**Hand-over note: frame for a 2.5-inch FPV quadcopter**

The customer runs drone-flying schools. It assembles, flies and repairs its own aircraft, and pupils crash them daily on gravel, concrete and wet grass. It wants a bare frame for 63.5 mm propellers, 2,000 a year.

Its own equipment must fit:
- Four motors: 3.3 N of thrust each, four M2 holes on a 9 mm circle.
- Flight controller: M2 holes on a 25.5 mm square, on some boards 20 mm.
- Video unit: 30.5 x 32.5 x 14.5 mm, holes on 25.5 or 20 mm squares. It runs hot. Antenna stem 3.5 to 4 mm.
- Camera: 20 wide, 19.5 high, 21.2 long including its lens, which is 14 mm across, about 10 g. Each side has two M2 holes 2 mm deep, 6 mm apart one above the other about mid-height, 8 mm from the back. Pilots set the tilt by hand, level to 45 degrees up.
- Receiver: 11 x 18 x 3 mm, with a 1.5 mm antenna.
- Four-cell pack: 80 g, XT30 plug, 15 mm strap.

What they ask for:
- Under 250 g ready to fly. Their equipment without the pack weighs 104 g, which leaves 66 g for the frame.
- It fits a case pocket of 150 x 150 x 40 mm, propellers off.
- It survives 60 N on any motor mounting or on the camera's surround (250 g stopped at 25 g), and holds the pack in an 8 g pull-out.
- The lens never touches a flat surface first, at any tilt.
- A pilot replaces a bent motor mounting in 10 minutes with one hex key, leaving the boards in place.
- Works cost of at most EUR 45, with tooling spread over two years. Spares come out of the customer's own budget, so few different ones.

We are a light-metal and plastics shop. We can't cut carbon or glass laminate, and our printers don't take soft plastics.

The designer's answer:

## What the crashes and the scales ask for

- **Knock:** 0.25 kg x 9.81 x 25 = 61 N, so 60 N on one motor or on the camera's surround. Thrust is only 3.3 N, so the crash sizes the structure.
- **Pull-out:** 0.08 kg x 9.81 x 8 = 6.3 N on the battery deck.
- **Mass:** 66 g is tight without carbon. It counts in the main choices below.

## Where the rotors go

Front and rear motors are 73.5 mm apart, which leaves 10 mm between propellers. Left and right are 113.2 mm apart. That is a 135 mm diagonal with the arms at 33 degrees to the lateral axis.

| Layout | Result |
|---|---|
| Square, 135 mm diagonal | The discs reach to 16.0 mm from the centreline and cut into the video bay, which is 16.7 mm wide each side |
| Square, 113.2 mm both ways | 160 mm diagonal; each arm is 12.5 mm longer, together 1.6 g more |
| **Wide, 113.2 x 73.5 mm** | The discs clear the body by more than 6 mm |

## Arms that come off alone

A one-piece cross has fewer parts, but one bent arm means stripping the aircraft. I use four separate arms, clamped between two plates. Each has two M2 screws from below into steel press nuts. A centre key as thick as the arms keeps the plates apart and stops the roots.

One arm shape serves all four corners, two of them turned over. The customer stocks one arm and one guard, and the cost aim carries one guard mould.

The clamp ends 28.3 mm from the frame's centre and the motor sits at 67.5 mm, so the lever is 39.2 mm. The arm is 8.5 mm wide there and 2.5 mm thick:

60 x 39.2 / (8.5 x 2.5² / 6) = 266 MPa

If the plates' tips give way, the full bending reaches the outer screw, where the lever is 45 mm and the hole leaves 6.5 mm of width: 60 x 45 / (6.5 x 2.5² / 6) = 399 MPa.

| Arm | Result |
|---|---|
| Phenolic laminate | Breaks at roughly 100 to 150 MPa |
| 7075-T6, 2 mm | About 415 MPa, but 620 at the outer screw, past the 500 at which it yields; saves only 3.4 g |
| 7075-T6, 2.5 mm | 266 MPa, at worst about 400, of 500; but four weigh 17 g, which takes the frame to 71 g |
| **Carbon plate, 2.5 mm** | The same stresses, so I order it for at least 500 MPa in bending along the arm; four weigh 17 x 1.6 / 2.8 = 10 g |

We can't cut carbon, so the arms are bought in, cut along the plate's fibres. Carbon doesn't yield round a screw hole as aluminium does, so the arm has yet to prove itself at 60 N.

At 55 GPa an arm has about 29 N/mm if rigidly held, and the plates give as well. I estimate a resonance near 180 Hz with the motor on, which the rotors pass at 10,800 rpm. That has to be tested.

## Controller turned 45 degrees

Set square about the frame's centre, the 25.5 mm pattern puts a screw in the edge of every arm root, and changing an arm would disturb the board. Turned 45 degrees and moved 6 mm forward, two screws lie on the centreline. The other two pass beside the front arms, whose roots are stepped round the screw heads.

These screws hold to the upper plate alone. The 20 mm pattern passes through all the layers, and the arms are notched for it. With a 20 mm board, the screw in an arm's notch has to be drawn before that arm comes out. Longer screws and a cover for that board aren't in the model yet.

## A camera that needs the full height

About its upper screw, the camera's lower rear corner swings on √(8² + 12.75²) = 15.1 mm. At 45 degrees its top reaches 8.0 mm above the pivot at the top plate's edge. That makes 23.1 mm, and the bay over the upper plate is 20 mm.

Raising the whole bay by 5 mm would still fit the pocket at 39.5 mm, but every post and cover would grow. Instead the bottom plate runs from nose to tail, and camera and video unit have 25 mm of height above it. The pivot is 15.5 mm up, over a well in the plate.

Two 4 mm aluminium cheeks flank the camera. Silicone inserts in them hold the upper screw as a pivot and guide the lower one in a curved slot, whose ends are the stops. In a 25 g stop the camera asks for 0.01 x 9.81 x 25 = 2.5 N at about 4 mm, or 0.01 N m. I estimate the friction at 0.06 N m, to be tested.

At 45 degrees the lens's upper rim stands 15.5 + (13.2 + 4) x 0.707 = 27.7 mm above the bottom plate. The cheeks reach 28.8 mm there, so the lens lies 1.1 mm inside. With their edges 1 mm further in, 0.1 mm would be left, which tolerances can use up.

## Materials and processes at 2,000 a year

| Pieces | Material | Process | What it asks of the shape |
|---|---|---|---|
| Bottom, upper and top plate | phenolic laminate | routed | inside corners of 1 mm or more |
| Arms | carbon plate | bought in, routed | inside corners of 1 mm or more |
| Centre key | 7075-T6 | laser cut, anodised | holes at least 0.7 of the thickness |
| Cheeks | 7075-T6 | milled, tapped, anodised | threads in the edges |
| Standoffs, 20 and 25 mm | 6061-T6 | turned, knurled, tapped, anodised | one diameter |
| Inserts | silicone | compression moulded | lead-in chamfer |
| Guards, tray, liner, antenna mount | TPU | injection moulded | draft; the mount's slanted bore is drilled |
| Battery pad | EPDM | die cut | flat, adhesive back |

Aluminium plates would weigh twice as much as phenolic ones. The flat parts need no moulds, which serves the cost aim. The soft parts do: we can't print TPU, and four shapes need moulding in it, besides the two silicone inserts.

Other bought parts are M2 button-head screws with a locking patch, press nuts, nuts and silicone grommets.

## Soft covers without screws of their own

Liner and antenna mount have sleeves bored 0.3 mm under the standoffs. The top plate also pinches them by 0.2 mm.

The controller's sides stay bare. Soft fairings with printed cowls would add 6 g with their two screws, which makes 70 g.

## Leads, heat, radio and battery

- Motor leads run along the arms and enter at the open sides, over the upper plate.
- The camera lead passes through the liner's front arch to the video unit.
- A 2 mm gap over the unit, deck vents and the open tail let heat out.
- The receiver clips onto the liner's deck. The video antenna's bore narrows from 4 to 3.2 mm; its grip on both stem sizes is to be tested.
- The battery plug passes through an 11 x 5.6 mm window in the top plate.
- The strap lies in notches in the top plate's edges, 19 mm long and 2.4 mm deep.

## Building it and mending it

1. Press the nuts into the upper plate and lock the controller screws to it.
2. Stand the two standoff screws in the bottom plate. Add key, upper plate and middle standoffs, half a turn slack.
3. Slide in the arms, drive their screws, tighten the standoffs and press on the guards.
4. Add grommets, nuts and tray; then the rear standoffs, and the cheeks with their inserts.
5. Push on liner and antenna mount. Close the top plate with six screws and stick on the pad.

To change an arm, undo its four motor screws and two clamp screws, ease the two standoff screws by half a turn and slide it out. A front arm first moves 6 mm forward, past the controller screw's head.

## Check against the brief

| Target | Verdict |
|---|---|
| Frame 66 g, aircraft under 250 g | Not yet shown, as the estimate leaves only 2 g in hand: plates 22, arms 10, cheeks, key and standoffs 10, soft parts 12, screws and nuts 10 make 64 g. With equipment and pack that is 104 + 64 + 80 = 248 g, to be weighed |
| 150 x 150 x 40 mm | Met by the bare frame: 133 x 132 x 34.5 mm. The pack has to come off, which the customer has yet to agree to, and the fit with the video antenna on is to be tested |
| 60 N knock | Not yet shown. The carbon arm bears at worst about 400 of the 500 MPa it is ordered for, but that leaves out the peak at the edge of the screw hole. If the peak takes more than the quarter in hand, the arm has to be wider there. Arm, plates and cheeks to be tested |
| Pack at 8 g | Deck met: 6.3 x 54 / 4 = 85 N mm on 12.4 mm of 2 mm plate is 10 MPa. The strap passes about 17 mm ahead of the pack's centre, so its hold is to be tested |
| Tilt 0 to 45 degrees | Met: the camera passes 0.4 mm above the bottom plate's face |
| Lens shielded | Met: 4.0 mm inside the cheeks when level and 1.1 mm at 45 degrees. To be tested |
| Arm changed in 10 minutes | Six screws out and two eased, boards left in place; with a 20 mm controller a seventh, one of its own. Time to be tested |
| Video unit's heat | To be tested |
| EUR 45 | Not costed; that has to be done before release, moulds included. One arm and one guard shape and flat plates serve it; the bought carbon arms, the four TPU moulds and those for the inserts work against it |

Known weak spots: in a crash well above 60 N the phenolic plates can crack where carbon would hold; whether they already do at 60 N has to be worked out at the clamp's tips. In each cheek, the drill point of the front foot hole leaves 0.8 mm under the pocket. The controller's sides lie open to gravel and wet grass. That stays open: they need covers of under 2 g, and the customer has to be asked whether it seals its boards against water.

design.py (build123d, millimetres) builds the pieces and their assembly, and ends with product, the parts list, where each made piece names the folder of its shop programs. Its other words: bodies: what moves as one, the first standing still; joins: how the copies of a body hold; joints: a tree, each at 0 in the pose drawn; holds_by: the pair that keeps a setting, or hand, or load; stops: copies that meet at the end of a range; order: each copy with the way it comes from, and how far; show: about six seconds of the product at work; hosted: borne by the machine named in part_of; part_of: the larger machine; carries: the load of its use; yearly: how many are made in a year; spec: the ratings, loads, sizes and flows of such a product; tools: tool points with their payload.

FILE: design.py
"""2.5-inch freestyle FPV quadcopter frame, as it is sold: without motors, boards, camera and battery.

The origin lies midway between the motors and the nose points to +Y.
An outline is a list of corners (x, y, radius); a symmetric one gives its right half only.
"""

import math

from build123d import *


ARM_SHEET = "carbon fibre laminate"
LAMINATE = "phenolic laminate"
SOFT = "TPU"

# Layers, from the feet up
PLATE_T = 2.5  # bottom plate, arms, key and upper plate
TOP_T = 2
BAY_H = 20
GUARD_H = 5
BATTERY_PAD_T = 1.5
Z_BOTTOM = GUARD_H - PLATE_T
Z_ARM = GUARD_H
Z_UPPER = Z_ARM + PLATE_T
Z_DECK = Z_UPPER + PLATE_T
Z_TOP = Z_DECK + BAY_H
Z_PAD = Z_TOP + TOP_T
BODY_H = Z_TOP - Z_ARM  # from the bottom plate to the top plate: the cage and the rear bay

# Fits
FIT = 0.3  # small steps and overlaps in the TPU pieces
PINCH = 0.2  # the top plate squeezes the TPU pieces by this before it seats on metal
SQUEEZE = 0.3  # interference of TPU and silicone that is pushed in by hand
KNURL_BITE = 0.02  # a press nut's teeth cut their own grooves and spread the plate by no more than this; its shank is drawn plain
DRAFT = 1
LEAN = math.tan(math.radians(DRAFT))
CUT_PLAY = 0.1  # off each routed or milled edge that meets another
CORNER_R = 1  # routed inside corners
LEAD_IN = 0.3

# M2 hardware
M2, M2_PITCH, M2_CLEAR = 2, 0.4, 2.2
TAP_DRILL, TAP_RUN_ON = M2 - M2_PITCH, 2 * M2_PITCH
DRILL_POINT = 0.3 * TAP_DRILL
HEAD_D, HEAD_H, HEAD_RIM, HEAD_FLAT_D, SOCKET_AF, SOCKET_DEPTH = 4, 1.3, 0.4, 2.8, 1.5, 0.8  # the wide button head, not the 3.5 one
PLATE_SCREW_L = 6
ARM_SCREW_L, POST_SCREW_L, STACK_SCREW_L, CAMERA_SCREW_L = 8, 12, 14, 4
PRESS_NUT_D, PRESS_NUT_H = 4.3, 0.8
PRESS_HOLE_D, PRESS_SHANK_L = 3, 2.2
NUT_AF, NUT_H = 4, 1.6  # ISO 4032
GROMMET_D, GROMMET_FREE_H, GROMMET_NECK_D, GROMMET_NECK_H = 4.5, 6.6, 3, 1.6
GROMMET_H = GROMMET_FREE_H - 2 * M2_PITCH  # squeezed by two turns of its nut
STANDOFF_D, STANDOFF_THREAD, STANDOFF_CHAMFER = 3.5, 5.5, 0.2
STANDOFF_KNURL = (1, 6)  # from each end, for pliers and for the sleeves to hold it against turning
SLEEVE_D, SLEEVE_MOUTH, SLEEVE_GRIP_L, SLEEVE_DRAFT = 5.8, 3.8, 7, 0.6

# Screw places, on the right side
CHEEK_X, CHEEK_T = 11, 4
FRONT_SCREW = (CHEEK_X + CHEEK_T / 2, 36)
MIDDLE_POST = (8.6, -18)
REAR_POST = (10.6, -59.5)
FOOT_SCREWS = [(FRONT_SCREW[0], 49.5), FRONT_SCREW]

# Arms: u runs outward along the arm, v across it
WHEELBASE, ARM_ANGLE = 135, 33
REACH = WHEELBASE / 2
MOTOR_PCD, MOTOR_BORE = 9, 4  # 14xx and 15xx motors: 4 x M2 on a 9 mm circle
SHANK_HALF, PAD_HALF = 3.9, 7
PAD_NECK, PAD_HEEL, PAD_SHOULDER, PAD_TIP = -7.3, -5, 7.4, 12  # from the motor axis
PAD_NOTCH = [(-2.4, PAD_HALF, 0.5), (-1.3, 6.1, 1.5), (2.9, 6.1, 1.5), (4.4, PAD_HALF, 0.5)]
CHEVRON_END, CHEVRON_APEX = (6.2, 4), 8.8
CHEVRON_W = 2 * CORNER_R
FLARE = [(23, 4.5, 2), (35, SHANK_HALF, 40)]
INNER_NUT = (13, 3)
OUTER_NUT_U = 22.5
ROOT_HOLE, ROOT_HOLE_D = (9.8, -0.4), 3.5  # lightens the root inboard of both screws
FLANK_U, FLANK_V = 20.5, -7.9  # the clamp plates' edge, which leaves 1.8 of laminate beside the inner press nuts
LOBE = [(25.5, 3.3, 1.5), (28.8, 0, 1.2), (25.5, -3.3, 1.5)]  # clamp plates over each arm

# Centre key
KEY_HALF, KEY_BAR_H, KEY_RIM = 3.3, 4.8, 1.4
KEY_HUB = [(KEY_HALF, 7.5), (6, 2.5)]
CENTRE_HOLE_D = 7

# Flight controller: 25.5 mm square turned 45 degrees, in holes that also take 25 mm; and 20 mm square
STACK_Y, STACK_PITCH, STACK_HOLE_D = 6, 25.5, 2.7
HEAD_ROOM_D = 4.8  # round a controller screw's head, which lies under the upper plate
SMALL_PITCH = 20  # about the frame's centre, 7.6 from the nearest press nuts, and through all three layers
STACK_R = STACK_PITCH / math.sqrt(2)
STACK_SCREWS = [(0, STACK_Y + STACK_R), (STACK_R, STACK_Y), (0, STACK_Y - STACK_R), (-STACK_R, STACK_Y)]
# HD video unit with one antenna (DJI O3): 25.5 and 20 mm squares under a case of 30.5 x 32.5 x 14.5 with corners of R2
VIDEO_Y, VIDEO_H = -39.8, 14.5

# Top plate
TOP_HALF, WAIST_HALF, TAIL_HALF, TAIL_Y, EAR_Y = 15, 12.6, 14.6, -62.2, 39.7
TONGUE_HALF, TONGUE_Y = 6, -58.8
TOP_NOSE = [(6, 40.5, 1), (8.9, 37.3, 1.2), (10.9, EAR_Y, 1.5), (TOP_HALF, EAR_Y, 1), (TOP_HALF, 10.8, 1.5), (WAIST_HALF, 8.8, 1.5)]  # the battery strap lies in the waist
TOP_SIDE = [(WAIST_HALF, -10.2, 1.5), (TOP_HALF, -12.2, 1.5), (TOP_HALF, -23.8, 1.5), (WAIST_HALF, -25.7, 1.5),
            (WAIST_HALF, -39.5, 1.5), (TAIL_HALF, -41.1, 1.5)]
TOP_TAIL = [(TAIL_HALF, -60.5, 1), (12.8, TAIL_Y, 1), (TONGUE_HALF, TAIL_Y, 0.8), (TONGUE_HALF, TONGUE_Y, 1.3)]
PLUG_WINDOW = [(5.5, 28.5, 1), (5.5, 22.9, 1), (-3.6, 22.9, 1), (-5.5, 24.8, 1), (-5.5, 26.6, 1), (-3.6, 28.5, 1)]  # XT30 plug
SLOT_IN, SLOT_OUT = 3.2, 7.8
FRONT_SLOT = [(SLOT_IN, 2.7, 1), (SLOT_OUT, 6.4, 1), (SLOT_OUT, 21.7, 1), (SLOT_IN, 18, 1)]
REAR_SLOT = [(SLOT_OUT, -28.4, 1), (SLOT_IN, -32.1, 1), (SLOT_IN, -51.4, 1), (SLOT_OUT, -47.7, 1)]
TRIANGLE = [(9, 2.2, 1), (9, -7.9, 1), (2.6, -4.3, 1), (2.6, -1.4, 1)]
TRAPEZOID = [(4.9, -19.2, 1), (1.5, -25.7, 1)]

# Battery pad
BATTERY_PAD_FRONT = [(2.2, 11.6, 0.8), (SLOT_IN, 10.6, 0.8), *FRONT_SLOT[:2], (SLOT_OUT, 11.3, 0.8), (WAIST_HALF, 12.9, 0.8)]
BATTERY_PAD_REAR = [(TAIL_HALF, -47.2, 0.8), (SLOT_OUT, -47.2, 0.8), *REAR_SLOT[:2], (SLOT_IN, -48.2, 0.8), (1.8, -49.5, 0.8)]
BATTERY_PAD_HOLE_D = 4.4

# Upper plate
UPPER_NOSE = [(3.6, 27.4, 3), (3.6, 15, 2), (13.5, 13.6, 2)]
UPPER_TAIL = [(13, -15.4, 2), (11.6, -21.6, 2)]

# Bottom plate: it runs from the nose to the tail, so that the camera has the body's whole height
NOSE = [(0, 50.8, 1.2), (6, 56, 0.6), (12, 56, 1), (16, 51.3, 1.5), (16, 39.6, 1.5), (14.5, 38, 1)]
NOSE_WINDOW = [(4.4, 51.8, 1.2), (8.4, 51.8, 1.2), (11.3, 48.1, 1.1), (4.4, 48.1, 1.2)]
CAMERA_WELL = [(10.2, 46.3, 2.5), (10.2, 34, 2.5)]  # a tall camera's heel dips into it
SPINE_WINDOW = [(3.8, 31, 1), (9.4, 31, 1), (9.4, 24.5, 1), (7.4, 20, 1), (3.8, 20, 1)]
SHOULDER = [(15.6, 36.4, 1), (15.6, 17, 2)]
FLOOR = [(14, -16.5, 2), (TOP_HALF, -24, 2), (TOP_HALF, -30.5, 2), (12, -34.5, 2), (12, -45, 2), (TOP_HALF, -49.5, 2),
         (TOP_HALF, -60, 1.5), (12.8, TAIL_Y, 1.5)]
FLOOR_WINDOW = [(3.8, -29.8, 1), (6.2, -32, 1), (6.2, -46, 1), (4.4, -47.8, 1)]
TAIL_WINDOW = [(7, -52, 2), (7, -60, 2)]

# Camera cheeks: (y, z above the bottom plate, radius)
CHEEK_BROW = [(54, 0, 0), (60.6, 4.2, 1.5), (60.6, 15.2, 3), (56.8, 28, 1.5), (40.7, 29.5, 0)]
CHEEK_STEP_Y, CHEEK_BACK_Y = EAR_Y + 2 * CUT_PLAY, 33.8
CHEEK_BACK = [(CHEEK_STEP_Y, 27.6, 0), (CHEEK_STEP_Y, BODY_H, 0), (CHEEK_BACK_Y, BODY_H, 0.5), (CHEEK_BACK_Y, 19, 1), (35.4, 16.4, 2),
              (35.4, 8, 2), (CHEEK_BACK_Y, 5.4, 1), (CHEEK_BACK_Y, 0, 0.5)]
CHEEK_POCKET = [(37, 6.3, 1.5), (58, 6.3, 1.5), (58, 14.8, 1.5), (54.8, 25.5, 1.5), (43.6, 26.6, 1.5), (38.4, 20.8, 1.5), (37, 16.5, 1.5)]
CHEEK_WINDOW = [(53.2, 7.1, 1.5), (57.2, 7.1, 1.5), (57.2, 14.7, 1.5), (54.2, 24.8, 1.5), (44.6, 25.7, 1.5), (42.6, 23.2, 1.5)]
FOOT_WINDOW = [(38.2, 1.2, 1.5), (47.3, 1.2, 1.5), (47.3, 5, 1.5), (38.2, 5, 1.5)]  # between the two foot screws
CHEEK_WEB, CHEEK_CHAMFER = 1.2, 0.7
CHEEK_NOTCH_AT, CHEEK_NOTCH_SIZE, CHEEK_NOTCH_DEPTH = (57.7, 20.3), (6.6, 6), 0.9  # across the outer edge of the front slope
FOOT_THREAD, CROWN_THREAD = 4.2, 4.7
RELIEF_D, RELIEF_AT = 2, (CHEEK_STEP_Y - 0.7, BODY_H + 0.7)  # clears the top plate's corner

# Camera tilt: the video unit's camera is 20 wide, 19.5 high and 21.2 long, with two M2 holes 2 deep a side, 8 from its back
CAMERA_W, CAMERA_HOLES, TILT = 20, 6, 45
PIVOT = (42, 15.5)  # through the whole tilt the camera clears both plates, and its lens stays behind the cheeks' tips
INSERT_RIM, INSERT_FLANGE, INSERT_LEAD_IN = 2.4, 3.4, 0.5
INSERT_BORE = M2 - SQUEEZE  # the silicone grips the screws
INSERT_T = 3  # a screw is 1 into the camera when its head touches, and 1.6 when it has squeezed the silicone by a fifth
INSERT_FACE_X = CAMERA_W / 2 + INSERT_T
CAMERA_SCREW_X = CAMERA_W / 2 + CAMERA_SCREW_L  # backed off until the camera is slid in between their tips

# Controller tray
TRAY_SIDE, TRAY_EAR_R = 29.8, 3.2
TRAY_T, TRAY_HALF, TRAY_BOSS_D = 1, 20.6, 4.4
TIE_SLOT_X, TIE_SLOT_Y, TIE_SLOT_L, TIE_SLOT_W = 4.3, 2.8, 7.8, 1.6
TRAY_WINDOW = [(5.1, -5.8, 1), (5.1, -8.2, 1), (2.2, -10.2, 1)]
Z_GROMMET = Z_DECK + NUT_H
Z_GROMMET_NUT = Z_GROMMET + GROMMET_H
Z_TRAY = Z_GROMMET_NUT + NUT_H
TRAY_H = Z_UPPER + STACK_SCREW_L - Z_TRAY  # flush with the ends of the screws

# Rear liner: z above the bottom plate
LINER_HALF, LINER_FRONT_Y, LINER_REAR_Y = 16.7, -22, -64
LINER_WALL, AIR_GAP = 1, 2  # the gap over the video unit is open to the deck vents and to the rear
LINER_H = VIDEO_H + AIR_GAP + LINER_WALL
LINER_ARCH_Y, LINER_ARCH_L = -42.5, 33  # the unit's sides lie open to the air
LINER_PORT_W, ARCH_SPLAY, ARCH_R = 25, 1, 2  # and so does its front
DECK_VENT_X, DECK_VENT_W, DECK_VENT_L = 11.2, 4, 28  # beside the receiver
DECK_NOTCH_HALF, DECK_NOTCH_Y = 6.5, -53  # for both antenna leads
RAIL_X, RAIL_T, RAIL_Y = 7.3, 1.4, (-31.3, -43)  # receiver holder
RECEIVER_W, RECEIVER_L, RECEIVER_H = 11, 18, 3  # a 2.4 GHz nano receiver
JAW_X, HOOK_Z = (RECEIVER_W - SQUEEZE) / 2, LINER_H + RECEIVER_H - SQUEEZE
FINGER_X, FINGER_L, HOOK_T = 4.2, 2, 1
END_STOP_W, END_STOP_T = 4, 1.2

# Antenna mount: z above the bottom plate
MOUNT_H, MOUNT_HEM_Z, MOUNT_WALL = BODY_H + TOP_T, 11, 1.4
MOUNT_FRONT_Y = REAR_POST[1] - SLEEVE_D / 2
BOSS_HALF = 5
WING_TOP = (TAIL_HALF, -64, MOUNT_H)
WING_KNEE = [(TAIL_HALF, -64.9, 22), (BOSS_HALF, -68.6, 22)]
WING_TUCK_Z = 18.5  # where the wings have drawn in to the wall
ANTENNA_D, ANTENNA_ANGLE, ANTENNA_MOUTH = 4, 35, (-69.4, 25.6)
STEM_D, THROAT_Z = 3.5, 3  # that far in, the bore narrows and grips the stem of the antenna
THROAT_D = STEM_D - SQUEEZE
BOSS_ABOVE, BOSS_BELOW, BOSS_L = 3.3, 4, 3.6  # from the antenna's axis, and back along it
CLIP_X, CLIP_T, CLIP_Y = 10.8, 1.8, -67.4  # receiver antenna clips
CLIP_H, CLIP_BORE, CLIP_MOUTH, CLIP_SEAT_Y = 4, 1.4, 1, -65.6  # for a 1.5 dipole, which lies 1 clear of the wall
EXHAUST = [(5, 16.5, 1.5), (6.5, MOUNT_HEM_Z)]

# Arm guards: one piece fits all four arms
GUARD_DRAFT, GUARD_CHAMFER, GUARD_RIB_H, LUG_U = 2, 0.4, 2.3, (-1.9, 3.7)
GUARD_WEB, GUARD_RIM = 1.5, 1.2  # an M2x6 screw reaches 2 into the motor


def rounded(corners):
    """A face through the corners (x, y) or (x, y, radius)."""
    with BuildSketch() as sketch:
        Polygon(*[corner[:2] for corner in corners], align=None)
        for x, y, *radius in corners:
            if any(radius):
                fillet(sketch.vertices().sort_by_distance((x, y))[0], *radius)
    return sketch.sketch


def other_side(corners):
    return [(-x, *rest) for x, *rest in corners]


def both_sides(half):
    """The whole of an outline or hole pattern that is symmetric about Y."""
    return [*half, *other_side([corner for corner in reversed(half) if corner[0]])]


def across(corners):
    """The same corners across the X axis, in the order that carries an outline on."""
    return [(x, -y, *rest) for x, y, *rest in reversed(corners)]


def turned(corners, angle):
    cos, sin = math.cos(math.radians(angle)), math.sin(math.radians(angle))
    return [(x * cos - y * sin, x * sin + y * cos, *rest) for x, y, *rest in corners]


def square(pitch, y):
    return both_sides([(pitch / 2, y + pitch / 2), (pitch / 2, y - pitch / 2)])


def facet(corners, inside):
    """The plane through three corners, facing away from the point inside."""
    a, b, c = map(Vector, corners)
    normal = (b - a).cross(c - a)
    return Plane(origin=a, z_dir=normal if normal.dot(a - Vector(inside)) > 0 else -normal)


def mirrored(piece, about=Plane.YZ):
    with BuildPart() as part:
        mirror(piece, about=about)
    return part.part


def turned_solid(profile):
    """A solid of revolution about Z through the corners (radius, z)."""
    with BuildPart() as part:
        with BuildSketch(Plane.XZ):
            add(rounded(profile))
        revolve(axis=Axis.Z)
    return part.part


def tapped_hole(depth):
    """A blind M2 hole that rises from z = 0, with the run-on of its tap drill."""
    drilled = depth + TAP_RUN_ON
    return turned_solid([(0, 0), (M2 / 2, 0), (M2 / 2, depth), (TAP_DRILL / 2, depth), (TAP_DRILL / 2, drilled), (0, drilled + DRILL_POINT)])


def gripping_bore(shaft, length):
    """A bore in TPU that is pushed down over a shaft, with its lead-in at z = 0."""
    r = (shaft - SQUEEZE) / 2
    return turned_solid([(0, 0), (r + LEAD_IN, 0), (r, LEAD_IN), (r, length), (0, length)])


def sleeve_bore(length):
    """Slides over a standoff with its lower part, and grips the knurl with its upper."""
    loose, r = length - SLEEVE_GRIP_L, (STANDOFF_D - SQUEEZE) / 2
    return turned_solid([(0, 0), (SLEEVE_MOUTH / 2, 0), (STANDOFF_D / 2, loose - LEAD_IN), (r, loose), (r, length), (0, length)])


def sleeve(length):
    foot = SLEEVE_D / 2 - length * math.tan(math.radians(SLEEVE_DRAFT))
    return turned_solid([(0, 0), (foot, 0), (SLEEVE_D / 2, length), (0, length)])


FRONT_NUTS = [INNER_NUT, *turned([(OUTER_NUT_U, 0)], ARM_ANGLE)]
CLAMP_SCREWS = both_sides(FRONT_NUTS + across(FRONT_NUTS))
WAIST_X = -FLANK_V / math.sin(math.radians(ARM_ANGLE))
FRONT_LOBE = turned([*LOBE, (FLARE[0][0], -FLARE[0][1], 2), (FLANK_U, FLANK_V, 2)], ARM_ANGLE)
CLAMP = [*FRONT_LOBE, (WAIST_X, 0, CORNER_R), *across(FRONT_LOBE)]


def top_outline():
    return rounded(both_sides(TOP_NOSE + TOP_SIDE + TOP_TAIL))


def make_top_plate():
    with BuildPart() as plate:
        with BuildSketch():
            add(top_outline())
            for opening in (FRONT_SLOT, TRIANGLE, REAR_SLOT):
                add([rounded(opening), rounded(other_side(opening))], mode=Mode.SUBTRACT)
            add([rounded(PLUG_WINDOW), rounded(both_sides(TRAPEZOID))], mode=Mode.SUBTRACT)
        extrude(amount=TOP_T)
        with Locations(*both_sides([FRONT_SCREW, MIDDLE_POST, REAR_POST])):
            Hole(M2_CLEAR / 2)
    return plate.part


def make_upper_plate():
    """Clamps the arm roots, and alone carries the controller screws."""
    with BuildPart() as plate:
        with BuildSketch():
            add(rounded(both_sides(UPPER_NOSE + CLAMP + UPPER_TAIL)))
        extrude(amount=PLATE_T)
        Hole(CENTRE_HOLE_D / 2)
        with Locations(*CLAMP_SCREWS):
            Hole(PRESS_HOLE_D / 2)
        with Locations(*STACK_SCREWS):
            Hole(STACK_HOLE_D / 2)
        with Locations(*both_sides([MIDDLE_POST]), *square(SMALL_PITCH, 0)):
            Hole(M2_CLEAR / 2)
    return plate.part


def make_bottom_plate():
    with BuildPart() as plate:
        with BuildSketch():
            add(rounded(both_sides(NOSE + SHOULDER + CLAMP + FLOOR)))
            for opening in (NOSE_WINDOW, SPINE_WINDOW):
                add([rounded(opening), rounded(other_side(opening))], mode=Mode.SUBTRACT)
            add([rounded(both_sides(half)) for half in (CAMERA_WELL, FLOOR_WINDOW, TAIL_WINDOW)], mode=Mode.SUBTRACT)
        extrude(amount=PLATE_T)
        Hole(CENTRE_HOLE_D / 2)
        with Locations(*STACK_SCREWS):  # a key reaches the controller screws through these
            Hole(STACK_HOLE_D / 2)
        with Locations(*CLAMP_SCREWS, *both_sides([*FOOT_SCREWS, MIDDLE_POST, REAR_POST]), *square(SMALL_PITCH, 0)):
            Hole(M2_CLEAR / 2)
        with Locations(*square(STACK_PITCH, VIDEO_Y), *square(SMALL_PITCH, VIDEO_Y)):
            Hole(M2_CLEAR / 2)
    return plate.part


def make_centre_key():
    """Held by the two standoff screws, it keeps the lower plates apart and stops the arm roots as they slide in."""
    post_x, post_y = MIDDLE_POST
    half = KEY_BAR_H / 2
    hub = [(*corner, CORNER_R) for corner in KEY_HUB]
    bar = [(post_x + half, post_y + half, 2), (post_x + half, post_y - half, 2)]
    with BuildPart() as key:
        with BuildSketch():
            add(rounded(both_sides([*hub, *across(hub), (HEAD_ROOM_D / 2 + KEY_RIM, STACK_SCREWS[2][1], 3), (KEY_HALF, post_y + half, CORNER_R), *bar])))
        extrude(amount=PLATE_T)
        Hole(CENTRE_HOLE_D / 2)
        with Locations(STACK_SCREWS[2]):
            Hole(HEAD_ROOM_D / 2)
        with Locations(*both_sides([MIDDLE_POST])):
            Hole(M2_CLEAR / 2)
    return key.part


def chevron(width):
    """The slot near the arm's tip, about the motor axis."""
    end_u, end_v = CHEVRON_END
    with BuildSketch() as sketch:
        for v in (end_v, -end_v):
            SlotCenterPoint(((end_u + CHEVRON_APEX) / 2, v / 2), (end_u, v), width)
    return sketch.sketch


def make_arm():
    """Lies along +X from the frame's centre. Two of the four are fitted turned over.

    A step in the root passes the head of the controller screw, so that an arm slides out once its own two screws are drawn.
    """
    pad = [(PAD_NECK, SHANK_HALF, 3), (PAD_HEEL, PAD_HALF, 0.6), *PAD_NOTCH, (PAD_SHOULDER, PAD_HALF, 0.6)]
    side = FLARE + [(REACH + u, v, r) for u, v, r in pad]
    (nose_x, nose_y), (hub_x, hub_y) = KEY_HUB
    step_x, step_y = STACK_R - HEAD_ROOM_D / 2, STACK_Y + HEAD_ROOM_D / 2
    root = [(step_x, step_y, 2), (step_x, CUT_PLAY, 2.5), (hub_x + CUT_PLAY, CUT_PLAY, 0.5), (hub_x + CUT_PLAY, hub_y, CORNER_R), (nose_x + CUT_PLAY, nose_y, 0.5)]
    (small_u, small_v), = turned(square(SMALL_PITCH, 0)[:1], -ARM_ANGLE)
    half, edge = STACK_HOLE_D / 2, FLARE[0][1]
    notch = [(small_u - half, edge, 0.5), (small_u - half, small_v - half, 1.2), (small_u + half, small_v - half, 1.2), (small_u + half, edge, 0.5)]
    with BuildPart() as arm:
        with BuildSketch():
            add(rounded([*side, (REACH + PAD_TIP, 0, 1), *across(side), *turned(root, -ARM_ANGLE), *notch]))
            with Locations((REACH, 0)):
                add(chevron(CHEVRON_W), mode=Mode.SUBTRACT)
        extrude(amount=PLATE_T)
        with Locations((REACH, 0)):
            Hole(MOTOR_BORE / 2)
            with PolarLocations(MOTOR_PCD / 2, 4, 45):
                Hole(M2_CLEAR / 2)
        with Locations(*turned(FRONT_NUTS, -ARM_ANGLE)):
            Hole(M2_CLEAR / 2)
        with Locations(ROOT_HOLE):
            Hole(ROOT_HOLE_D / 2)
    return arm.part


def make_guard():
    """A foot under the motor pad, about the motor axis, hollow round the screw heads. Its rib is pressed into the chevron slot."""
    side = [(PAD_NECK, SHANK_HALF), (PAD_HEEL, PAD_HALF), (PAD_SHOULDER, PAD_HALF)]
    corners = [*side, (PAD_TIP, 0), *across(side)]
    lug_v = PAD_NOTCH[1][1]
    lug = [(LUG_U[0], PAD_HALF), (PAD_NOTCH[1][0] + CUT_PLAY, lug_v), (PAD_NOTCH[2][0] - CUT_PLAY, lug_v), (LUG_U[1], PAD_HALF)]
    with BuildPart() as guard:
        with BuildSketch(Plane.XY.offset(GUARD_H)):
            add(rounded([(*corner, 1) for corner in corners]))
        extrude(amount=-GUARD_H, taper=GUARD_DRAFT)
        chamfer(guard.edges().group_by(Axis.Z)[0], GUARD_CHAMFER)
        with BuildSketch(Plane.XY.offset(GUARD_H)):
            add(chevron(CHEVRON_W + SQUEEZE))
        extrude(amount=GUARD_RIB_H)
        chamfer(guard.edges().group_by(Axis.Z)[-1], LEAD_IN)
        with BuildSketch(Plane.XY.offset(GUARD_H)):
            add([rounded(lug), rounded(across(lug))])
        extrude(amount=GUARD_RIB_H)
        with BuildSketch(Plane.XY.offset(GUARD_H - GUARD_WEB)) as hollow:
            add(rounded(corners))
            offset(amount=-GUARD_RIM, kind=Kind.INTERSECTION)
            fillet(hollow.vertices(), 1)
        extrude(amount=GUARD_WEB - GUARD_H, taper=-DRAFT, mode=Mode.SUBTRACT)
        with PolarLocations(MOTOR_PCD / 2, 4, 45):
            Hole(M2_CLEAR / 2)
    return guard.part


def tilt_arc():
    """The path of the lower camera screw."""
    return Edge.make_circle(CAMERA_HOLES, start_angle=-90, end_angle=TILT - 90).moved(Pos(*PIVOT))


def tilt_sector(rim):
    """The room that the two camera screws sweep, with a rim round it."""
    arc = tilt_arc()
    with BuildSketch() as sketch:
        with BuildLine():
            add(arc)
            Polyline(arc @ 1, PIVOT, arc @ 0)
        make_face()
        offset(amount=rim)
    return sketch.sketch


def cheek_outline():
    return rounded(CHEEK_BROW + CHEEK_BACK)


def cheek_notch():
    (foot_y, foot_z, _), (head_y, head_z, _) = CHEEK_BROW[2:4]
    with BuildSketch() as sketch:
        with Locations(CHEEK_NOTCH_AT):
            RectangleRounded(*CHEEK_NOTCH_SIZE, 1.5, rotation=math.degrees(math.atan2(head_z - foot_z, head_y - foot_y)))
    return sketch.sketch


def make_right_cheek():
    inner, outer = Plane.YZ.offset(CHEEK_X), Plane.YZ.offset(CHEEK_X + CHEEK_T)
    brow_end = CHEEK_BROW[-1][0]
    with BuildPart() as cheek:
        with BuildSketch(inner):
            add(cheek_outline())
        extrude(amount=CHEEK_T)
        rims = cheek.edges().group_by(Axis.X)
        chamfer([edge for edge in rims[0] + rims[-1] if edge.center().Y > brow_end and edge.center().Z > 0.1], CHEEK_CHAMFER)
        with BuildSketch(outer):
            add(rounded(CHEEK_POCKET))
        extrude(amount=CHEEK_WEB - CHEEK_T, mode=Mode.SUBTRACT)
        with BuildSketch(outer):
            add(cheek_notch())
        extrude(amount=-CHEEK_NOTCH_DEPTH, mode=Mode.SUBTRACT)
        with BuildSketch(inner):
            add([tilt_sector(INSERT_RIM), rounded(CHEEK_WINDOW), rounded(FOOT_WINDOW)])
            with Locations(RELIEF_AT):
                Circle(RELIEF_D / 2)
        extrude(amount=CHEEK_T, mode=Mode.SUBTRACT)
        with Locations(*FOOT_SCREWS):
            add(tapped_hole(FOOT_THREAD), mode=Mode.SUBTRACT)
        with Locations(Location((*FRONT_SCREW, BODY_H), (180, 0, 0))):
            add(tapped_hole(CROWN_THREAD), mode=Mode.SUBTRACT)
    return cheek.part


def make_left_cheek():
    return mirrored(make_right_cheek())


def make_right_insert():
    """Silicone damper: pivot hole above, tilt slot below, and a flange that sets the camera's 20 mm."""
    with BuildPart() as insert:
        with BuildSketch(Plane.YZ.offset(CAMERA_W / 2)):
            add(tilt_sector(INSERT_FLANGE))
        extrude(amount=CHEEK_X - CAMERA_W / 2)
        with BuildSketch(Plane.YZ.offset(CHEEK_X)):
            add(tilt_sector(INSERT_RIM + SQUEEZE))
        extrude(amount=INSERT_FACE_X - CHEEK_X)
        chamfer(insert.edges().group_by(Axis.X)[-1], INSERT_LEAD_IN)
        with BuildSketch(Plane.YZ):
            SlotArc(tilt_arc(), INSERT_BORE)
            with Locations(PIVOT):
                Circle(INSERT_BORE / 2)
        extrude(amount=INSERT_FACE_X, mode=Mode.SUBTRACT)
    return insert.part


def make_left_insert():
    return mirrored(make_right_insert())


def make_standoff(length):
    with BuildPart() as post:
        Cylinder(STANDOFF_D / 2, length, align=(Align.CENTER, Align.CENTER, Align.MIN))
        chamfer(post.edges().filter_by(GeomType.CIRCLE), STANDOFF_CHAMFER)
        with Locations(Location(), Location((0, 0, length), (180, 0, 0))):
            add(tapped_hole(STANDOFF_THREAD), mode=Mode.SUBTRACT)
    return post.part


def make_middle_standoff():
    return make_standoff(BAY_H)


def make_rear_standoff():
    return make_standoff(BODY_H)


def make_tray():
    """Shields the flight controller from the strap. Its bosses are pushed over the ends of the four screws, and lock the nuts under them."""
    with BuildPart() as tray:
        with BuildSketch(Plane.XY.offset(TRAY_H)) as deck:
            Rectangle(TRAY_SIDE, TRAY_SIDE, rotation=45)
            fillet(deck.vertices(), TRAY_EAR_R)
            with PolarLocations(STACK_R, 4):
                Circle(TRAY_EAR_R)
            Rectangle(2 * TRAY_HALF, WHEELBASE, mode=Mode.INTERSECT)
            with Locations(*both_sides([(TIE_SLOT_X, TIE_SLOT_Y)])):
                SlotOverall(TIE_SLOT_L, TIE_SLOT_W, rotation=90, mode=Mode.SUBTRACT)
            add(rounded(both_sides(TRAY_WINDOW)), mode=Mode.SUBTRACT)
        extrude(amount=-TRAY_T)
        with PolarLocations(STACK_R, 4):
            Cylinder(TRAY_BOSS_D / 2, TRAY_H, align=(Align.CENTER, Align.CENTER, Align.MIN))
            add(gripping_bore(M2, TRAY_H), mode=Mode.SUBTRACT)
    return tray.part


def liner_block(height, wall=0):
    """The hood's drafted outside, or with a wall the room in it, which is open to the rear."""
    with BuildPart() as block:
        with BuildSketch(), Locations((0, LINER_FRONT_Y - wall)):
            Rectangle(2 * (LINER_HALF - wall), LINER_FRONT_Y - LINER_REAR_Y, align=(Align.CENTER, Align.MAX))
        extrude(amount=height, taper=DRAFT)
    return block.part


def arch(width, middle=0):
    """An opening as high as the video unit and open below, so that the liner goes on over its plugs and leads."""
    return rounded([(middle + x, *rest) for x, *rest in both_sides([(width / 2 - ARCH_SPLAY, VIDEO_H, ARCH_R), (width / 2, 0)])])


def at_fingers(x0, x1):
    """A rectangle from x0 to x1 at each of the three fingers on the left rail."""
    rail_front, rail_back = RAIL_Y
    with BuildSketch() as sketch:
        with Locations((x0, (rail_front + rail_back) / 2)), GridLocations(0, (rail_front - rail_back - FINGER_L) / 2, 1, 3):
            Rectangle(x1 - x0, FINGER_L, align=(Align.MIN, Align.CENTER))
    return sketch.sketch


def make_liner():
    """An open hood over the video unit. Its sleeves grip the rear standoffs, and the top plate pinches its rails.

    The receiver is hooked under three fingers and pressed down past the jaw, between two end stops, on a closed part of the deck.
    """
    rail_front, rail_back = RAIL_Y
    rail_y, rail_l = (rail_front + rail_back) / 2, rail_front - rail_back
    deck, jaw_h = Plane.XY.offset(LINER_H), HOOK_Z + HOOK_T - LINER_H
    rear_cut = [(DECK_NOTCH_HALF, DECK_NOTCH_Y, 2), (DECK_NOTCH_HALF, MOUNT_FRONT_Y), (TAIL_HALF + CUT_PLAY, MOUNT_FRONT_Y), (TAIL_HALF + CUT_PLAY, LINER_REAR_Y)]
    with BuildPart() as liner:
        add(liner_block(LINER_H))
        chamfer(liner.edges().filter_by(Axis.Y).group_by(Axis.Z)[-1], LINER_WALL / 2)
        add(liner_block(LINER_H - LINER_WALL, LINER_WALL), mode=Mode.SUBTRACT)
        with BuildSketch(Plane.YZ):
            add(arch(LINER_ARCH_L, LINER_ARCH_Y))
        extrude(amount=LINER_HALF, both=True, mode=Mode.SUBTRACT)
        with BuildSketch(Plane.XZ.offset(-LINER_FRONT_Y)):
            add(arch(LINER_PORT_W))
        extrude(amount=2 * LINER_WALL, mode=Mode.SUBTRACT)
        with BuildSketch(deck):
            add([rounded(both_sides(rear_cut)), at_fingers(-JAW_X, -FINGER_X)])
            with Locations(*both_sides([(DECK_VENT_X, VIDEO_Y)])):
                SlotOverall(DECK_VENT_L, DECK_VENT_W, rotation=90)
        extrude(amount=-LINER_WALL, mode=Mode.SUBTRACT)
        with Locations(*both_sides([REAR_POST])):
            add(sleeve(LINER_H))
            add(sleeve_bore(LINER_H), mode=Mode.SUBTRACT)
        with BuildSketch(deck):  # rails
            with Locations(*both_sides([(RAIL_X + RAIL_T / 2, rail_y)])):
                Rectangle(RAIL_T, rail_l)
        extrude(amount=BODY_H + PINCH - LINER_H, taper=DRAFT)
        with BuildSketch(deck):  # jaw and fingers
            add(rounded([(RAIL_X + FIT, rail_front), (JAW_X, rail_front - RAIL_X + JAW_X), (JAW_X, rail_back), (RAIL_X + FIT, rail_back)]))
            add(at_fingers(-RAIL_X - FIT, -JAW_X))
        extrude(amount=jaw_h)
        with BuildSketch(Plane.XY.offset(HOOK_Z)):
            add(at_fingers(-JAW_X, -FINGER_X))
        extrude(amount=HOOK_T)
        with BuildSketch(deck):  # end stops
            with Locations((0, rail_y)), GridLocations(0, RECEIVER_L + END_STOP_T, 1, 2):
                Rectangle(END_STOP_W, END_STOP_T)
        extrude(amount=HOOK_Z - LINER_H)
    return liner.part


ANTENNA_SEAT = Plane(origin=(0, *ANTENNA_MOUTH), z_dir=Vector(0, 1, 0).rotate(Axis.X, -ANTENNA_ANGLE))


def antenna_bore():
    """From the mouth inward, along the antenna."""
    through = (TONGUE_Y - ANTENNA_MOUTH[0]) / math.cos(math.radians(ANTENNA_ANGLE))
    return ANTENNA_SEAT * turned_solid([(0, 0), (ANTENNA_D / 2, 0), (ANTENNA_D / 2, THROAT_Z), (THROAT_D / 2, THROAT_Z + LEAD_IN),
                                        (THROAT_D / 2, through), (0, through)])

def antenna_mount_blank():
    """Its sleeves grip the rear standoffs, and are pinched between the liner's sleeves and the top plate."""
    inside = (0, MOUNT_FRONT_Y, BODY_H)
    mouth_y, mouth_z = ANTENNA_MOUTH
    wall_y, post_x, post_y = MOUNT_FRONT_Y - MOUNT_WALL, *REAR_POST
    boss = turned([(BOSS_L, BOSS_ABOVE), (0, BOSS_ABOVE), (0, -BOSS_BELOW)], -ANTENNA_ANGLE)
    root, lip, (chin_y, chin_z) = [(mouth_y + y, mouth_z + z) for y, z in boss]
    throat = (wall_y, chin_z + (chin_y - wall_y) * math.tan(math.radians(ANTENNA_ANGLE)))
    knee_out, knee_in = WING_KNEE
    facets = [[(0, wall_y, MOUNT_H), (TAIL_HALF, wall_y, MOUNT_H), (0, wall_y - 1, MOUNT_H - LEAN)], [WING_TOP, knee_out, knee_in],
              [knee_out, knee_in, (BOSS_HALF, wall_y, WING_TUCK_Z)]]
    tongue_y, clip_z = TONGUE_Y - CUT_PLAY, MOUNT_HEM_Z + CLIP_H / 2
    with BuildPart() as tongue:
        with BuildSketch():
            add(rounded(both_sides([(TONGUE_HALF - CUT_PLAY, tongue_y, 1.3), (TONGUE_HALF - CUT_PLAY, MOUNT_FRONT_Y)])))
        extrude(amount=MOUNT_H)
        split(bisect_by=Plane(origin=(0, tongue_y, BODY_H), z_dir=(0, -1, 2)))
    with BuildPart() as half_boss:
        with BuildSketch(Plane.YZ):
            add(rounded([(wall_y, root[1]), root, (*lip, 0.5), (chin_y, chin_z, 0.5), throat]))
        extrude(amount=BOSS_HALF)
        split(bisect_by=facet([(BOSS_HALF, wall_y, 0), (BOSS_HALF, wall_y, 1), (BOSS_HALF - LEAN, wall_y - 1, 0)], inside), keep=Keep.BOTTOM)
    with BuildPart() as mount:
        with Locations((0, wall_y)):  # wing
            Box(TAIL_HALF, wall_y - knee_in[1], MOUNT_H, align=(Align.MIN, Align.MAX, Align.MIN))
        for corners in facets:
            split(bisect_by=facet(corners, inside), keep=Keep.BOTTOM)
        split(bisect_by=ANTENNA_SEAT.offset(FIT))
        with Locations((0, wall_y, MOUNT_HEM_Z)):
            Box(TAIL_HALF, MOUNT_WALL, MOUNT_H - MOUNT_HEM_Z, align=Align.MIN)
        add(half_boss)
        with BuildSketch(Plane.XY.offset(LINER_H)):  # sleeve for the rear standoff
            add(rounded([(post_x - SLEEVE_D / 2 - CUT_PLAY, MOUNT_FRONT_Y), (post_x - SLEEVE_D / 2, post_y), (post_x + SLEEVE_D / 2, post_y), (TAIL_HALF, MOUNT_FRONT_Y)]))
            with Locations(REAR_POST):
                Circle(SLEEVE_D / 2)
        extrude(amount=BODY_H + PINCH - LINER_H)
        with Locations((*REAR_POST, LINER_H)):
            add(gripping_bore(STANDOFF_D, BODY_H), mode=Mode.SUBTRACT)
        with BuildSketch(Plane.YZ.offset(CLIP_X - CLIP_T / 2)):  # two jaws, with a flared mouth
            add(rounded([(wall_y, MOUNT_HEM_Z), (CLIP_Y, MOUNT_HEM_Z + LEAD_IN, 0.3), (CLIP_Y, MOUNT_HEM_Z + CLIP_H - LEAD_IN, 0.3), (wall_y, MOUNT_HEM_Z + CLIP_H)]))
            with Locations((CLIP_SEAT_Y, clip_z)):
                Circle(CLIP_BORE / 2, mode=Mode.SUBTRACT)
                flare = [(0, CLIP_MOUTH / 2), (-CLIP_BORE / 2, CLIP_MOUTH / 2), (CLIP_Y - CLIP_SEAT_Y, CLIP_MOUTH / 2 + LEAD_IN)]
                add(rounded(flare + across(flare)), mode=Mode.SUBTRACT)
        extrude(amount=CLIP_T)
        mirror(about=Plane.YZ)
        with BuildSketch(Plane.XZ.offset(-MOUNT_FRONT_Y)):
            add(rounded(both_sides(EXHAUST)))
        extrude(amount=MOUNT_WALL, mode=Mode.SUBTRACT)
        add(tongue)
    return mount.part


def make_antenna_mount():
    with BuildPart() as mount:
        add(antenna_mount_blank())
        add(antenna_bore(), mode=Mode.SUBTRACT)
    return mount.part


def make_battery_pad():
    with BuildPart() as pad:
        with BuildSketch():
            add(rounded(both_sides(BATTERY_PAD_FRONT + TOP_SIDE + BATTERY_PAD_REAR)))
            add([rounded(TRIANGLE), rounded(other_side(TRIANGLE)), rounded(both_sides(TRAPEZOID))], mode=Mode.SUBTRACT)
        extrude(amount=BATTERY_PAD_T)
        with Locations(*both_sides([MIDDLE_POST])):
            Hole(BATTERY_PAD_HOLE_D / 2)
    return pad.part


def make_screw(length):
    """M2 button head socket screw."""
    with BuildPart() as screw:
        with BuildSketch(Plane.XZ):
            with BuildLine():
                Polyline((HEAD_FLAT_D / 2, HEAD_H), (0, HEAD_H), (0, -length), (M2 / 2 - M2_PITCH / 2, -length), (M2 / 2, M2_PITCH / 2 - length),
                         (M2 / 2, 0), (HEAD_D / 2, 0), (HEAD_D / 2, HEAD_RIM))
                RadiusArc((HEAD_D / 2, HEAD_RIM), (HEAD_FLAT_D / 2, HEAD_H), -HEAD_H)
            make_face()
        revolve(axis=Axis.Z)
        with BuildSketch(Plane.XY.offset(HEAD_H)):
            RegularPolygon(SOCKET_AF / 2, 6, major_radius=False)
        extrude(amount=-SOCKET_DEPTH, mode=Mode.SUBTRACT)
        with Locations((0, 0, HEAD_H - SOCKET_DEPTH)):
            Cone(0, 0.9 * SOCKET_AF / 2, DRILL_POINT, align=(Align.CENTER, Align.CENTER, Align.MAX), mode=Mode.SUBTRACT)
    return screw.part


def make_press_nut():
    with BuildPart() as nut:
        Cylinder(PRESS_NUT_D / 2, PRESS_NUT_H, align=(Align.CENTER, Align.CENTER, Align.MIN))
        Cylinder((PRESS_HOLE_D + KNURL_BITE) / 2, PRESS_SHANK_L, align=(Align.CENTER, Align.CENTER, Align.MAX))
        chamfer(nut.edges().sort_by(Axis.Z)[0], M2_PITCH / 2)
        Hole(M2 / 2)
    return nut.part


def make_nut():
    with BuildPart() as nut:
        with BuildSketch():
            RegularPolygon(NUT_AF / 2, 6, major_radius=False)
            Circle(M2 / 2, mode=Mode.SUBTRACT)
        extrude(amount=NUT_H)
    return nut.part


def make_grommet():
    """Drawn as it is squeezed from its free height. Its neck takes the flight controller's board."""
    with BuildPart() as grommet:
        Cylinder(GROMMET_D / 2, GROMMET_H, align=(Align.CENTER, Align.CENTER, Align.MIN))
        chamfer(grommet.edges().filter_by(GeomType.CIRCLE), LEAD_IN)
        with BuildSketch(Plane.XY.offset(GROMMET_H / 2)):
            Circle(GROMMET_D)
            Circle(GROMMET_NECK_D / 2, mode=Mode.SUBTRACT)
        extrude(amount=GROMMET_NECK_H / 2, both=True, mode=Mode.SUBTRACT)
        Hole(M2 / 2)
    return grommet.part


def from_below(places, z):
    return [Location((x, y, z), (180, 0, 0)) for x, y in places]


def upright(places, z):
    return [Location((x, y, z)) for x, y in places]


if __name__ == "__main__":
    arm, guard = make_arm(), make_guard()
    plate_screw, arm_screw, post_screw = make_screw(PLATE_SCREW_L), make_screw(ARM_SCREW_L), make_screw(POST_SCREW_L)
    stack_screw, camera_screw = make_screw(STACK_SCREW_L), make_screw(CAMERA_SCREW_L)
    press_nut, nut, grommet = make_press_nut(), make_nut(), make_grommet()
    middle_standoff, rear_standoff = make_middle_standoff(), make_rear_standoff()
    floor = Pos(0, 0, Z_ARM)
    face_up, face_down = [Rot(0, 0, ARM_ANGLE + a) for a in (0, 180)], [Rot(0, 0, a - ARM_ANGLE) for a in (0, 180)]
    camera_places = [Location((side * CAMERA_SCREW_X, PIVOT[0], Z_ARM + PIVOT[1] - drop), (0, side * 90, 0)) for side in (1, -1) for drop in (0, CAMERA_HOLES)]
    assembly = Compound(children=[
        Pos(0, 0, Z_BOTTOM) * make_bottom_plate(),  # Bottom plate-1
        floor * make_centre_key(),  # Centre key-1
        *[floor * turn * arm for turn in face_up],  # Arm
        *[Pos(0, 0, Z_UPPER) * turn * Rot(180, 0, 0) * arm for turn in face_down],  # Arm
        *[turn * Pos(REACH, 0, 0) * guard for turn in face_up + face_down],  # Guard
        Pos(0, 0, Z_UPPER) * make_upper_plate(),  # Upper plate-1
        *[place * press_nut for place in upright(CLAMP_SCREWS, Z_DECK)],  # Press nut
        *[place * arm_screw for place in from_below(CLAMP_SCREWS, Z_BOTTOM)],  # Arm screw
        *[place * stack_screw for place in from_below(STACK_SCREWS, Z_UPPER)],  # Controller screw
        *[place * nut for place in upright(STACK_SCREWS, Z_DECK)],  # Controller nut
        *[place * grommet for place in upright(STACK_SCREWS, Z_GROMMET)],  # Grommet
        *[place * nut for place in upright(STACK_SCREWS, Z_GROMMET_NUT)],  # Grommet nut
        Pos(0, STACK_Y, Z_TRAY) * make_tray(),  # Tray-1
        *[place * middle_standoff for place in upright(both_sides([MIDDLE_POST]), Z_DECK)],  # Middle standoff
        *[place * post_screw for place in from_below(both_sides([MIDDLE_POST]), Z_BOTTOM)],  # Standoff screw
        *[place * rear_standoff for place in upright(both_sides([REAR_POST]), Z_ARM)],  # Rear standoff
        floor * make_right_cheek(),  # Right cheek-1
        floor * make_left_cheek(),  # Left cheek-1
        floor * make_right_insert(),  # Right insert-1
        floor * make_left_insert(),  # Left insert-1
        *[place * camera_screw for place in camera_places],  # Camera screw
        floor * make_antenna_mount(),  # Antenna mount-1
        floor * make_liner(),  # Liner-1
        Pos(0, 0, Z_TOP) * make_top_plate(),  # Top plate-1
        *[place * plate_screw for place in upright(both_sides([FRONT_SCREW, MIDDLE_POST, REAR_POST]), Z_PAD)],  # Plate screw
        *[place * plate_screw for place in from_below(both_sides(FOOT_SCREWS), Z_BOTTOM)],  # Plate screw
        *[place * plate_screw for place in from_below(both_sides([REAR_POST]), Z_BOTTOM)],  # Plate screw
        Pos(0, 0, Z_PAD) * make_battery_pad(),  # Battery pad-1
    ])


def made(name, material, finish):
    return {name: {"folder": name.lower().replace(" ", "_"), "material": material, "finish": finish}}


def thread(male, top, bottom):
    return [{"male": male, "d": M2, "pitch": M2_PITCH, "from": [0, 0, top], "to": [0, 0, bottom]}]


def button_screw(length, material="stainless steel 304", finish="stainless steel"):
    return {"bought": f"button head socket screw M2x{length} with locking patch", "material": material, "finish": finish,
            "threads": thread(True, 0, -length)}


def copies(name, first, last):
    return [f"{name}-{n}" for n in range(first, last + 1)]


def put(names, way, travel):
    return {"put": names, "from": way, "travel": travel}


def slide_in(arm, angle, first_screw, side_step):
    """An arm goes in between the plates along its own line, and its two screws follow."""
    (x, y), = turned([(PAD_TIP + OUTER_NUT_U, 0)], angle)
    path = [[0, side_step, 0], [x, y, 0]] if side_step else [[x, y, 0]]
    return [{"put": [arm], "path": path}, put(copies("Arm screw", first_screw, first_screw + 1), BELOW, 12)]


ABOVE, BELOW, RIGHT, LEFT = [0, 0, 1], [0, 0, -1], [1, 0, 0], [-1, 0, 0]
CARBON_LOOK, ANODISED = "#38383a plastic", "#161618 anodised"
TEAL, BLACK = "#00c4b8 plastic", "#242426 plastic"
BLACK_STEEL = "alloy steel 42CrMo4", "blackened steel"
GUARDS = copies("Guard", 1, 4)
ARM_ANGLES = (ARM_ANGLE, 180 + ARM_ANGLE, -ARM_ANGLE, 180 - ARM_ANGLE)
SIDE_STEP = 6  # takes a front arm's root past the head of the controller screw
MOTOR_THRUST, PACK_KG, PULL_OUT_G = 3.3, 0.08, 8  # N from one 1404 motor; the four-cell pack; the hardest manoeuvre
KNOCK = 60  # N on one motor pad or on a cheek: the 250 g aircraft stopped at 25 g

# The frame is sold without motors, boards and leads, so it has no drives and no cables.
product = {
    "name": "2.5-inch FPV quadcopter frame",
    "yearly": 2000,
    "part_of": "2.5-inch FPV quadcopter",
    "pieces": {
        **made("Bottom plate", LAMINATE, CARBON_LOOK),
        **made("Centre key", "aluminium 7075-T6", ANODISED),
        **made("Arm", ARM_SHEET, CARBON_LOOK),  # bought in, cut to the drawing
        **made("Upper plate", LAMINATE, CARBON_LOOK),
        **made("Top plate", LAMINATE, CARBON_LOOK),
        **made("Right cheek", "aluminium 7075-T6", ANODISED),
        **made("Left cheek", "aluminium 7075-T6", ANODISED),
        **made("Middle standoff", "aluminium 6061-T6", ANODISED),
        **made("Rear standoff", "aluminium 6061-T6", ANODISED),
        **made("Right insert", "silicone", "black rubber"),
        **made("Left insert", "silicone", "black rubber"),
        **made("Guard", SOFT, TEAL),
        **made("Antenna mount", SOFT, TEAL),
        **made("Tray", SOFT, BLACK),
        **made("Liner", SOFT, "clear"),
        **made("Battery pad", "rubber EPDM", "black rubber"),
        "Plate screw": button_screw(PLATE_SCREW_L),
        "Arm screw": button_screw(ARM_SCREW_L),
        "Standoff screw": button_screw(POST_SCREW_L),
        "Controller screw": button_screw(STACK_SCREW_L, *BLACK_STEEL),
        "Camera screw": {**button_screw(CAMERA_SCREW_L, *BLACK_STEEL), "hosted": True},
        "Press nut": {"bought": "knurled press nut M2", "material": "stainless steel 303", "finish": "stainless steel",
                      "threads": thread(False, PRESS_NUT_H, -PRESS_SHANK_L)},
        "Controller nut": {"bought": "ISO4032 M2"},
        "Grommet nut": {"bought": "nylon hexagon nut M2", "material": "PA6", "finish": "black plastic", "threads": thread(False, NUT_H, 0)},
        "Grommet": {"bought": "silicone flight controller grommet, 2 mm bore", "material": "silicone", "finish": "black rubber"},
    },
    "bodies": {"frame": ["Bottom plate-1"], "camera screws": copies("Camera screw", 1, 4)},
    "joins": [
        *[[nut, "Upper plate-1", "press"] for nut in copies("Press nut", 1, 8)],
        # The press holds guards and inserts in the bare frame; in flight the motor screws and the camera clamp them
        *[[guard, arm, "press"] for guard, arm in zip(GUARDS, copies("Arm", 1, 4))],
        ["Right insert-1", "Right cheek-1", "press"],
        ["Left insert-1", "Left cheek-1", "press"],
        *[[piece, post, "press"] for piece in ("Liner-1", "Antenna mount-1") for post in copies("Rear standoff", 1, 2)],
        *[["Tray-1", screw, "press"] for screw in copies("Controller screw", 1, 4)],
        ["Battery pad-1", "Top plate-1", "glue"],  # by its self-adhesive back
    ],
    # What tilts is the buyer's camera; its threads keep the four screws, which then clamp the inserts to its sides
    "joints": [{"name": "camera tilt", "type": "hinge", "on": "frame", "moves": "camera screws", "at": [0, PIVOT[0], Z_ARM + PIVOT[1]],
                "axis": RIGHT, "range": [0, TILT], "hosted": True, "holds_by": ["Camera screw-2", "Right insert-1"]}],
    "stops": [{"joint": "camera tilt", "at": end, "between": ["Camera screw-2", "Right insert-1"]} for end in (0, TILT)],
    "order": [
        {"group": "deck", "steps": [{"put": ["Upper plate-1"]}, put(copies("Press nut", 1, 8), ABOVE, 5),
                                    put(copies("Controller screw", 1, 4), BELOW, 18), put(copies("Controller nut", 1, 4), ABOVE, 15)]},
        {"group": "right cage", "steps": [{"put": ["Right cheek-1"]}, put(["Right insert-1"], LEFT, 5)]},
        {"group": "left cage", "steps": [{"put": ["Left cheek-1"]}, put(["Left insert-1"], RIGHT, 5)]},
        {"put": ["Bottom plate-1"]},
        put(copies("Standoff screw", 1, 2), BELOW, 15),  # they stand up as pilots for the key and the upper plate
        put(["Centre key-1"], ABOVE, 12),
        put(["@deck"], ABOVE, 12),
        put(copies("Middle standoff", 1, 2), ABOVE, 10),  # half a turn slack until the arms are in
        *slide_in("Arm-1", ARM_ANGLES[0], 1, SIDE_STEP),
        *slide_in("Arm-2", ARM_ANGLES[1], 5, 0),
        *slide_in("Arm-3", ARM_ANGLES[2], 3, 0),
        *slide_in("Arm-4", ARM_ANGLES[3], 7, SIDE_STEP),
        put(GUARDS, BELOW, 6),
        put(copies("Grommet", 1, 4), ABOVE, 15),  # the buyer sets them in the controller's holes first
        put(copies("Grommet nut", 1, 4), ABOVE, 15),
        put(["Tray-1"], ABOVE, 20),
        put(copies("Rear standoff", 1, 2), ABOVE, 10),
        put(copies("Plate screw", 11, 12), BELOW, 15),
        put(["@right cage"], ABOVE, 10),
        put(["@left cage"], ABOVE, 10),
        put(copies("Plate screw", 7, 10), BELOW, 12),
        put(copies("Camera screw", 1, 2), RIGHT, 10),
        put(copies("Camera screw", 3, 4), LEFT, 10),
        put(["Liner-1"], ABOVE, 30),
        put(["Antenna mount-1"], ABOVE, 30),
        put(["Top plate-1"], ABOVE, 42),
        put(copies("Plate screw", 1, 6), ABOVE, 52),
        put(["Battery pad-1"], ABOVE, 58),
    ],
    "show": [{"move": {"camera tilt": TILT}, "seconds": 2}, {"move": {"camera tilt": 10}, "seconds": 1.5},
             {"move": {"camera tilt": 30}, "seconds": 1.5}, {"move": {"camera tilt": 0}, "seconds": 1}],
    "tools": [{"on": "Battery pad-1", "at": [0, MIDDLE_POST[1], Z_PAD + BATTERY_PAD_T], "payload_kg": PACK_KG}],
    "carries": [{"on": ["Battery pad-1"], "newtons": round(PACK_KG * 9.81 * PULL_OUT_G, 1)}],
    "spec": {
        "size": [133, 132, Z_ARM + CHEEK_BROW[-1][1]],
        "grams": 66,
        "mates": [["Arm-1", f"PCD {MOTOR_PCD}"], ["Upper plate-1", f"holes {SMALL_PITCH}"], ["Bottom plate-1", f"holes {STACK_PITCH}"]],
        "loads": [*[{"on": arm, "newtons": newtons, "way": ABOVE, "at": [x, y, Z_UPPER]}
                    for arm, angle, newtons in zip(copies("Arm", 1, 4), ARM_ANGLES, (KNOCK, KNOCK, MOTOR_THRUST, MOTOR_THRUST))
                    for x, y in turned([(REACH, 0)], angle)],
                  {"on": "Right cheek-1", "newtons": KNOCK, "way": [0, -1, 0], "at": [FRONT_SCREW[0], CHEEK_BROW[1][0], Z_ARM + BODY_H / 2]}],
    },
}
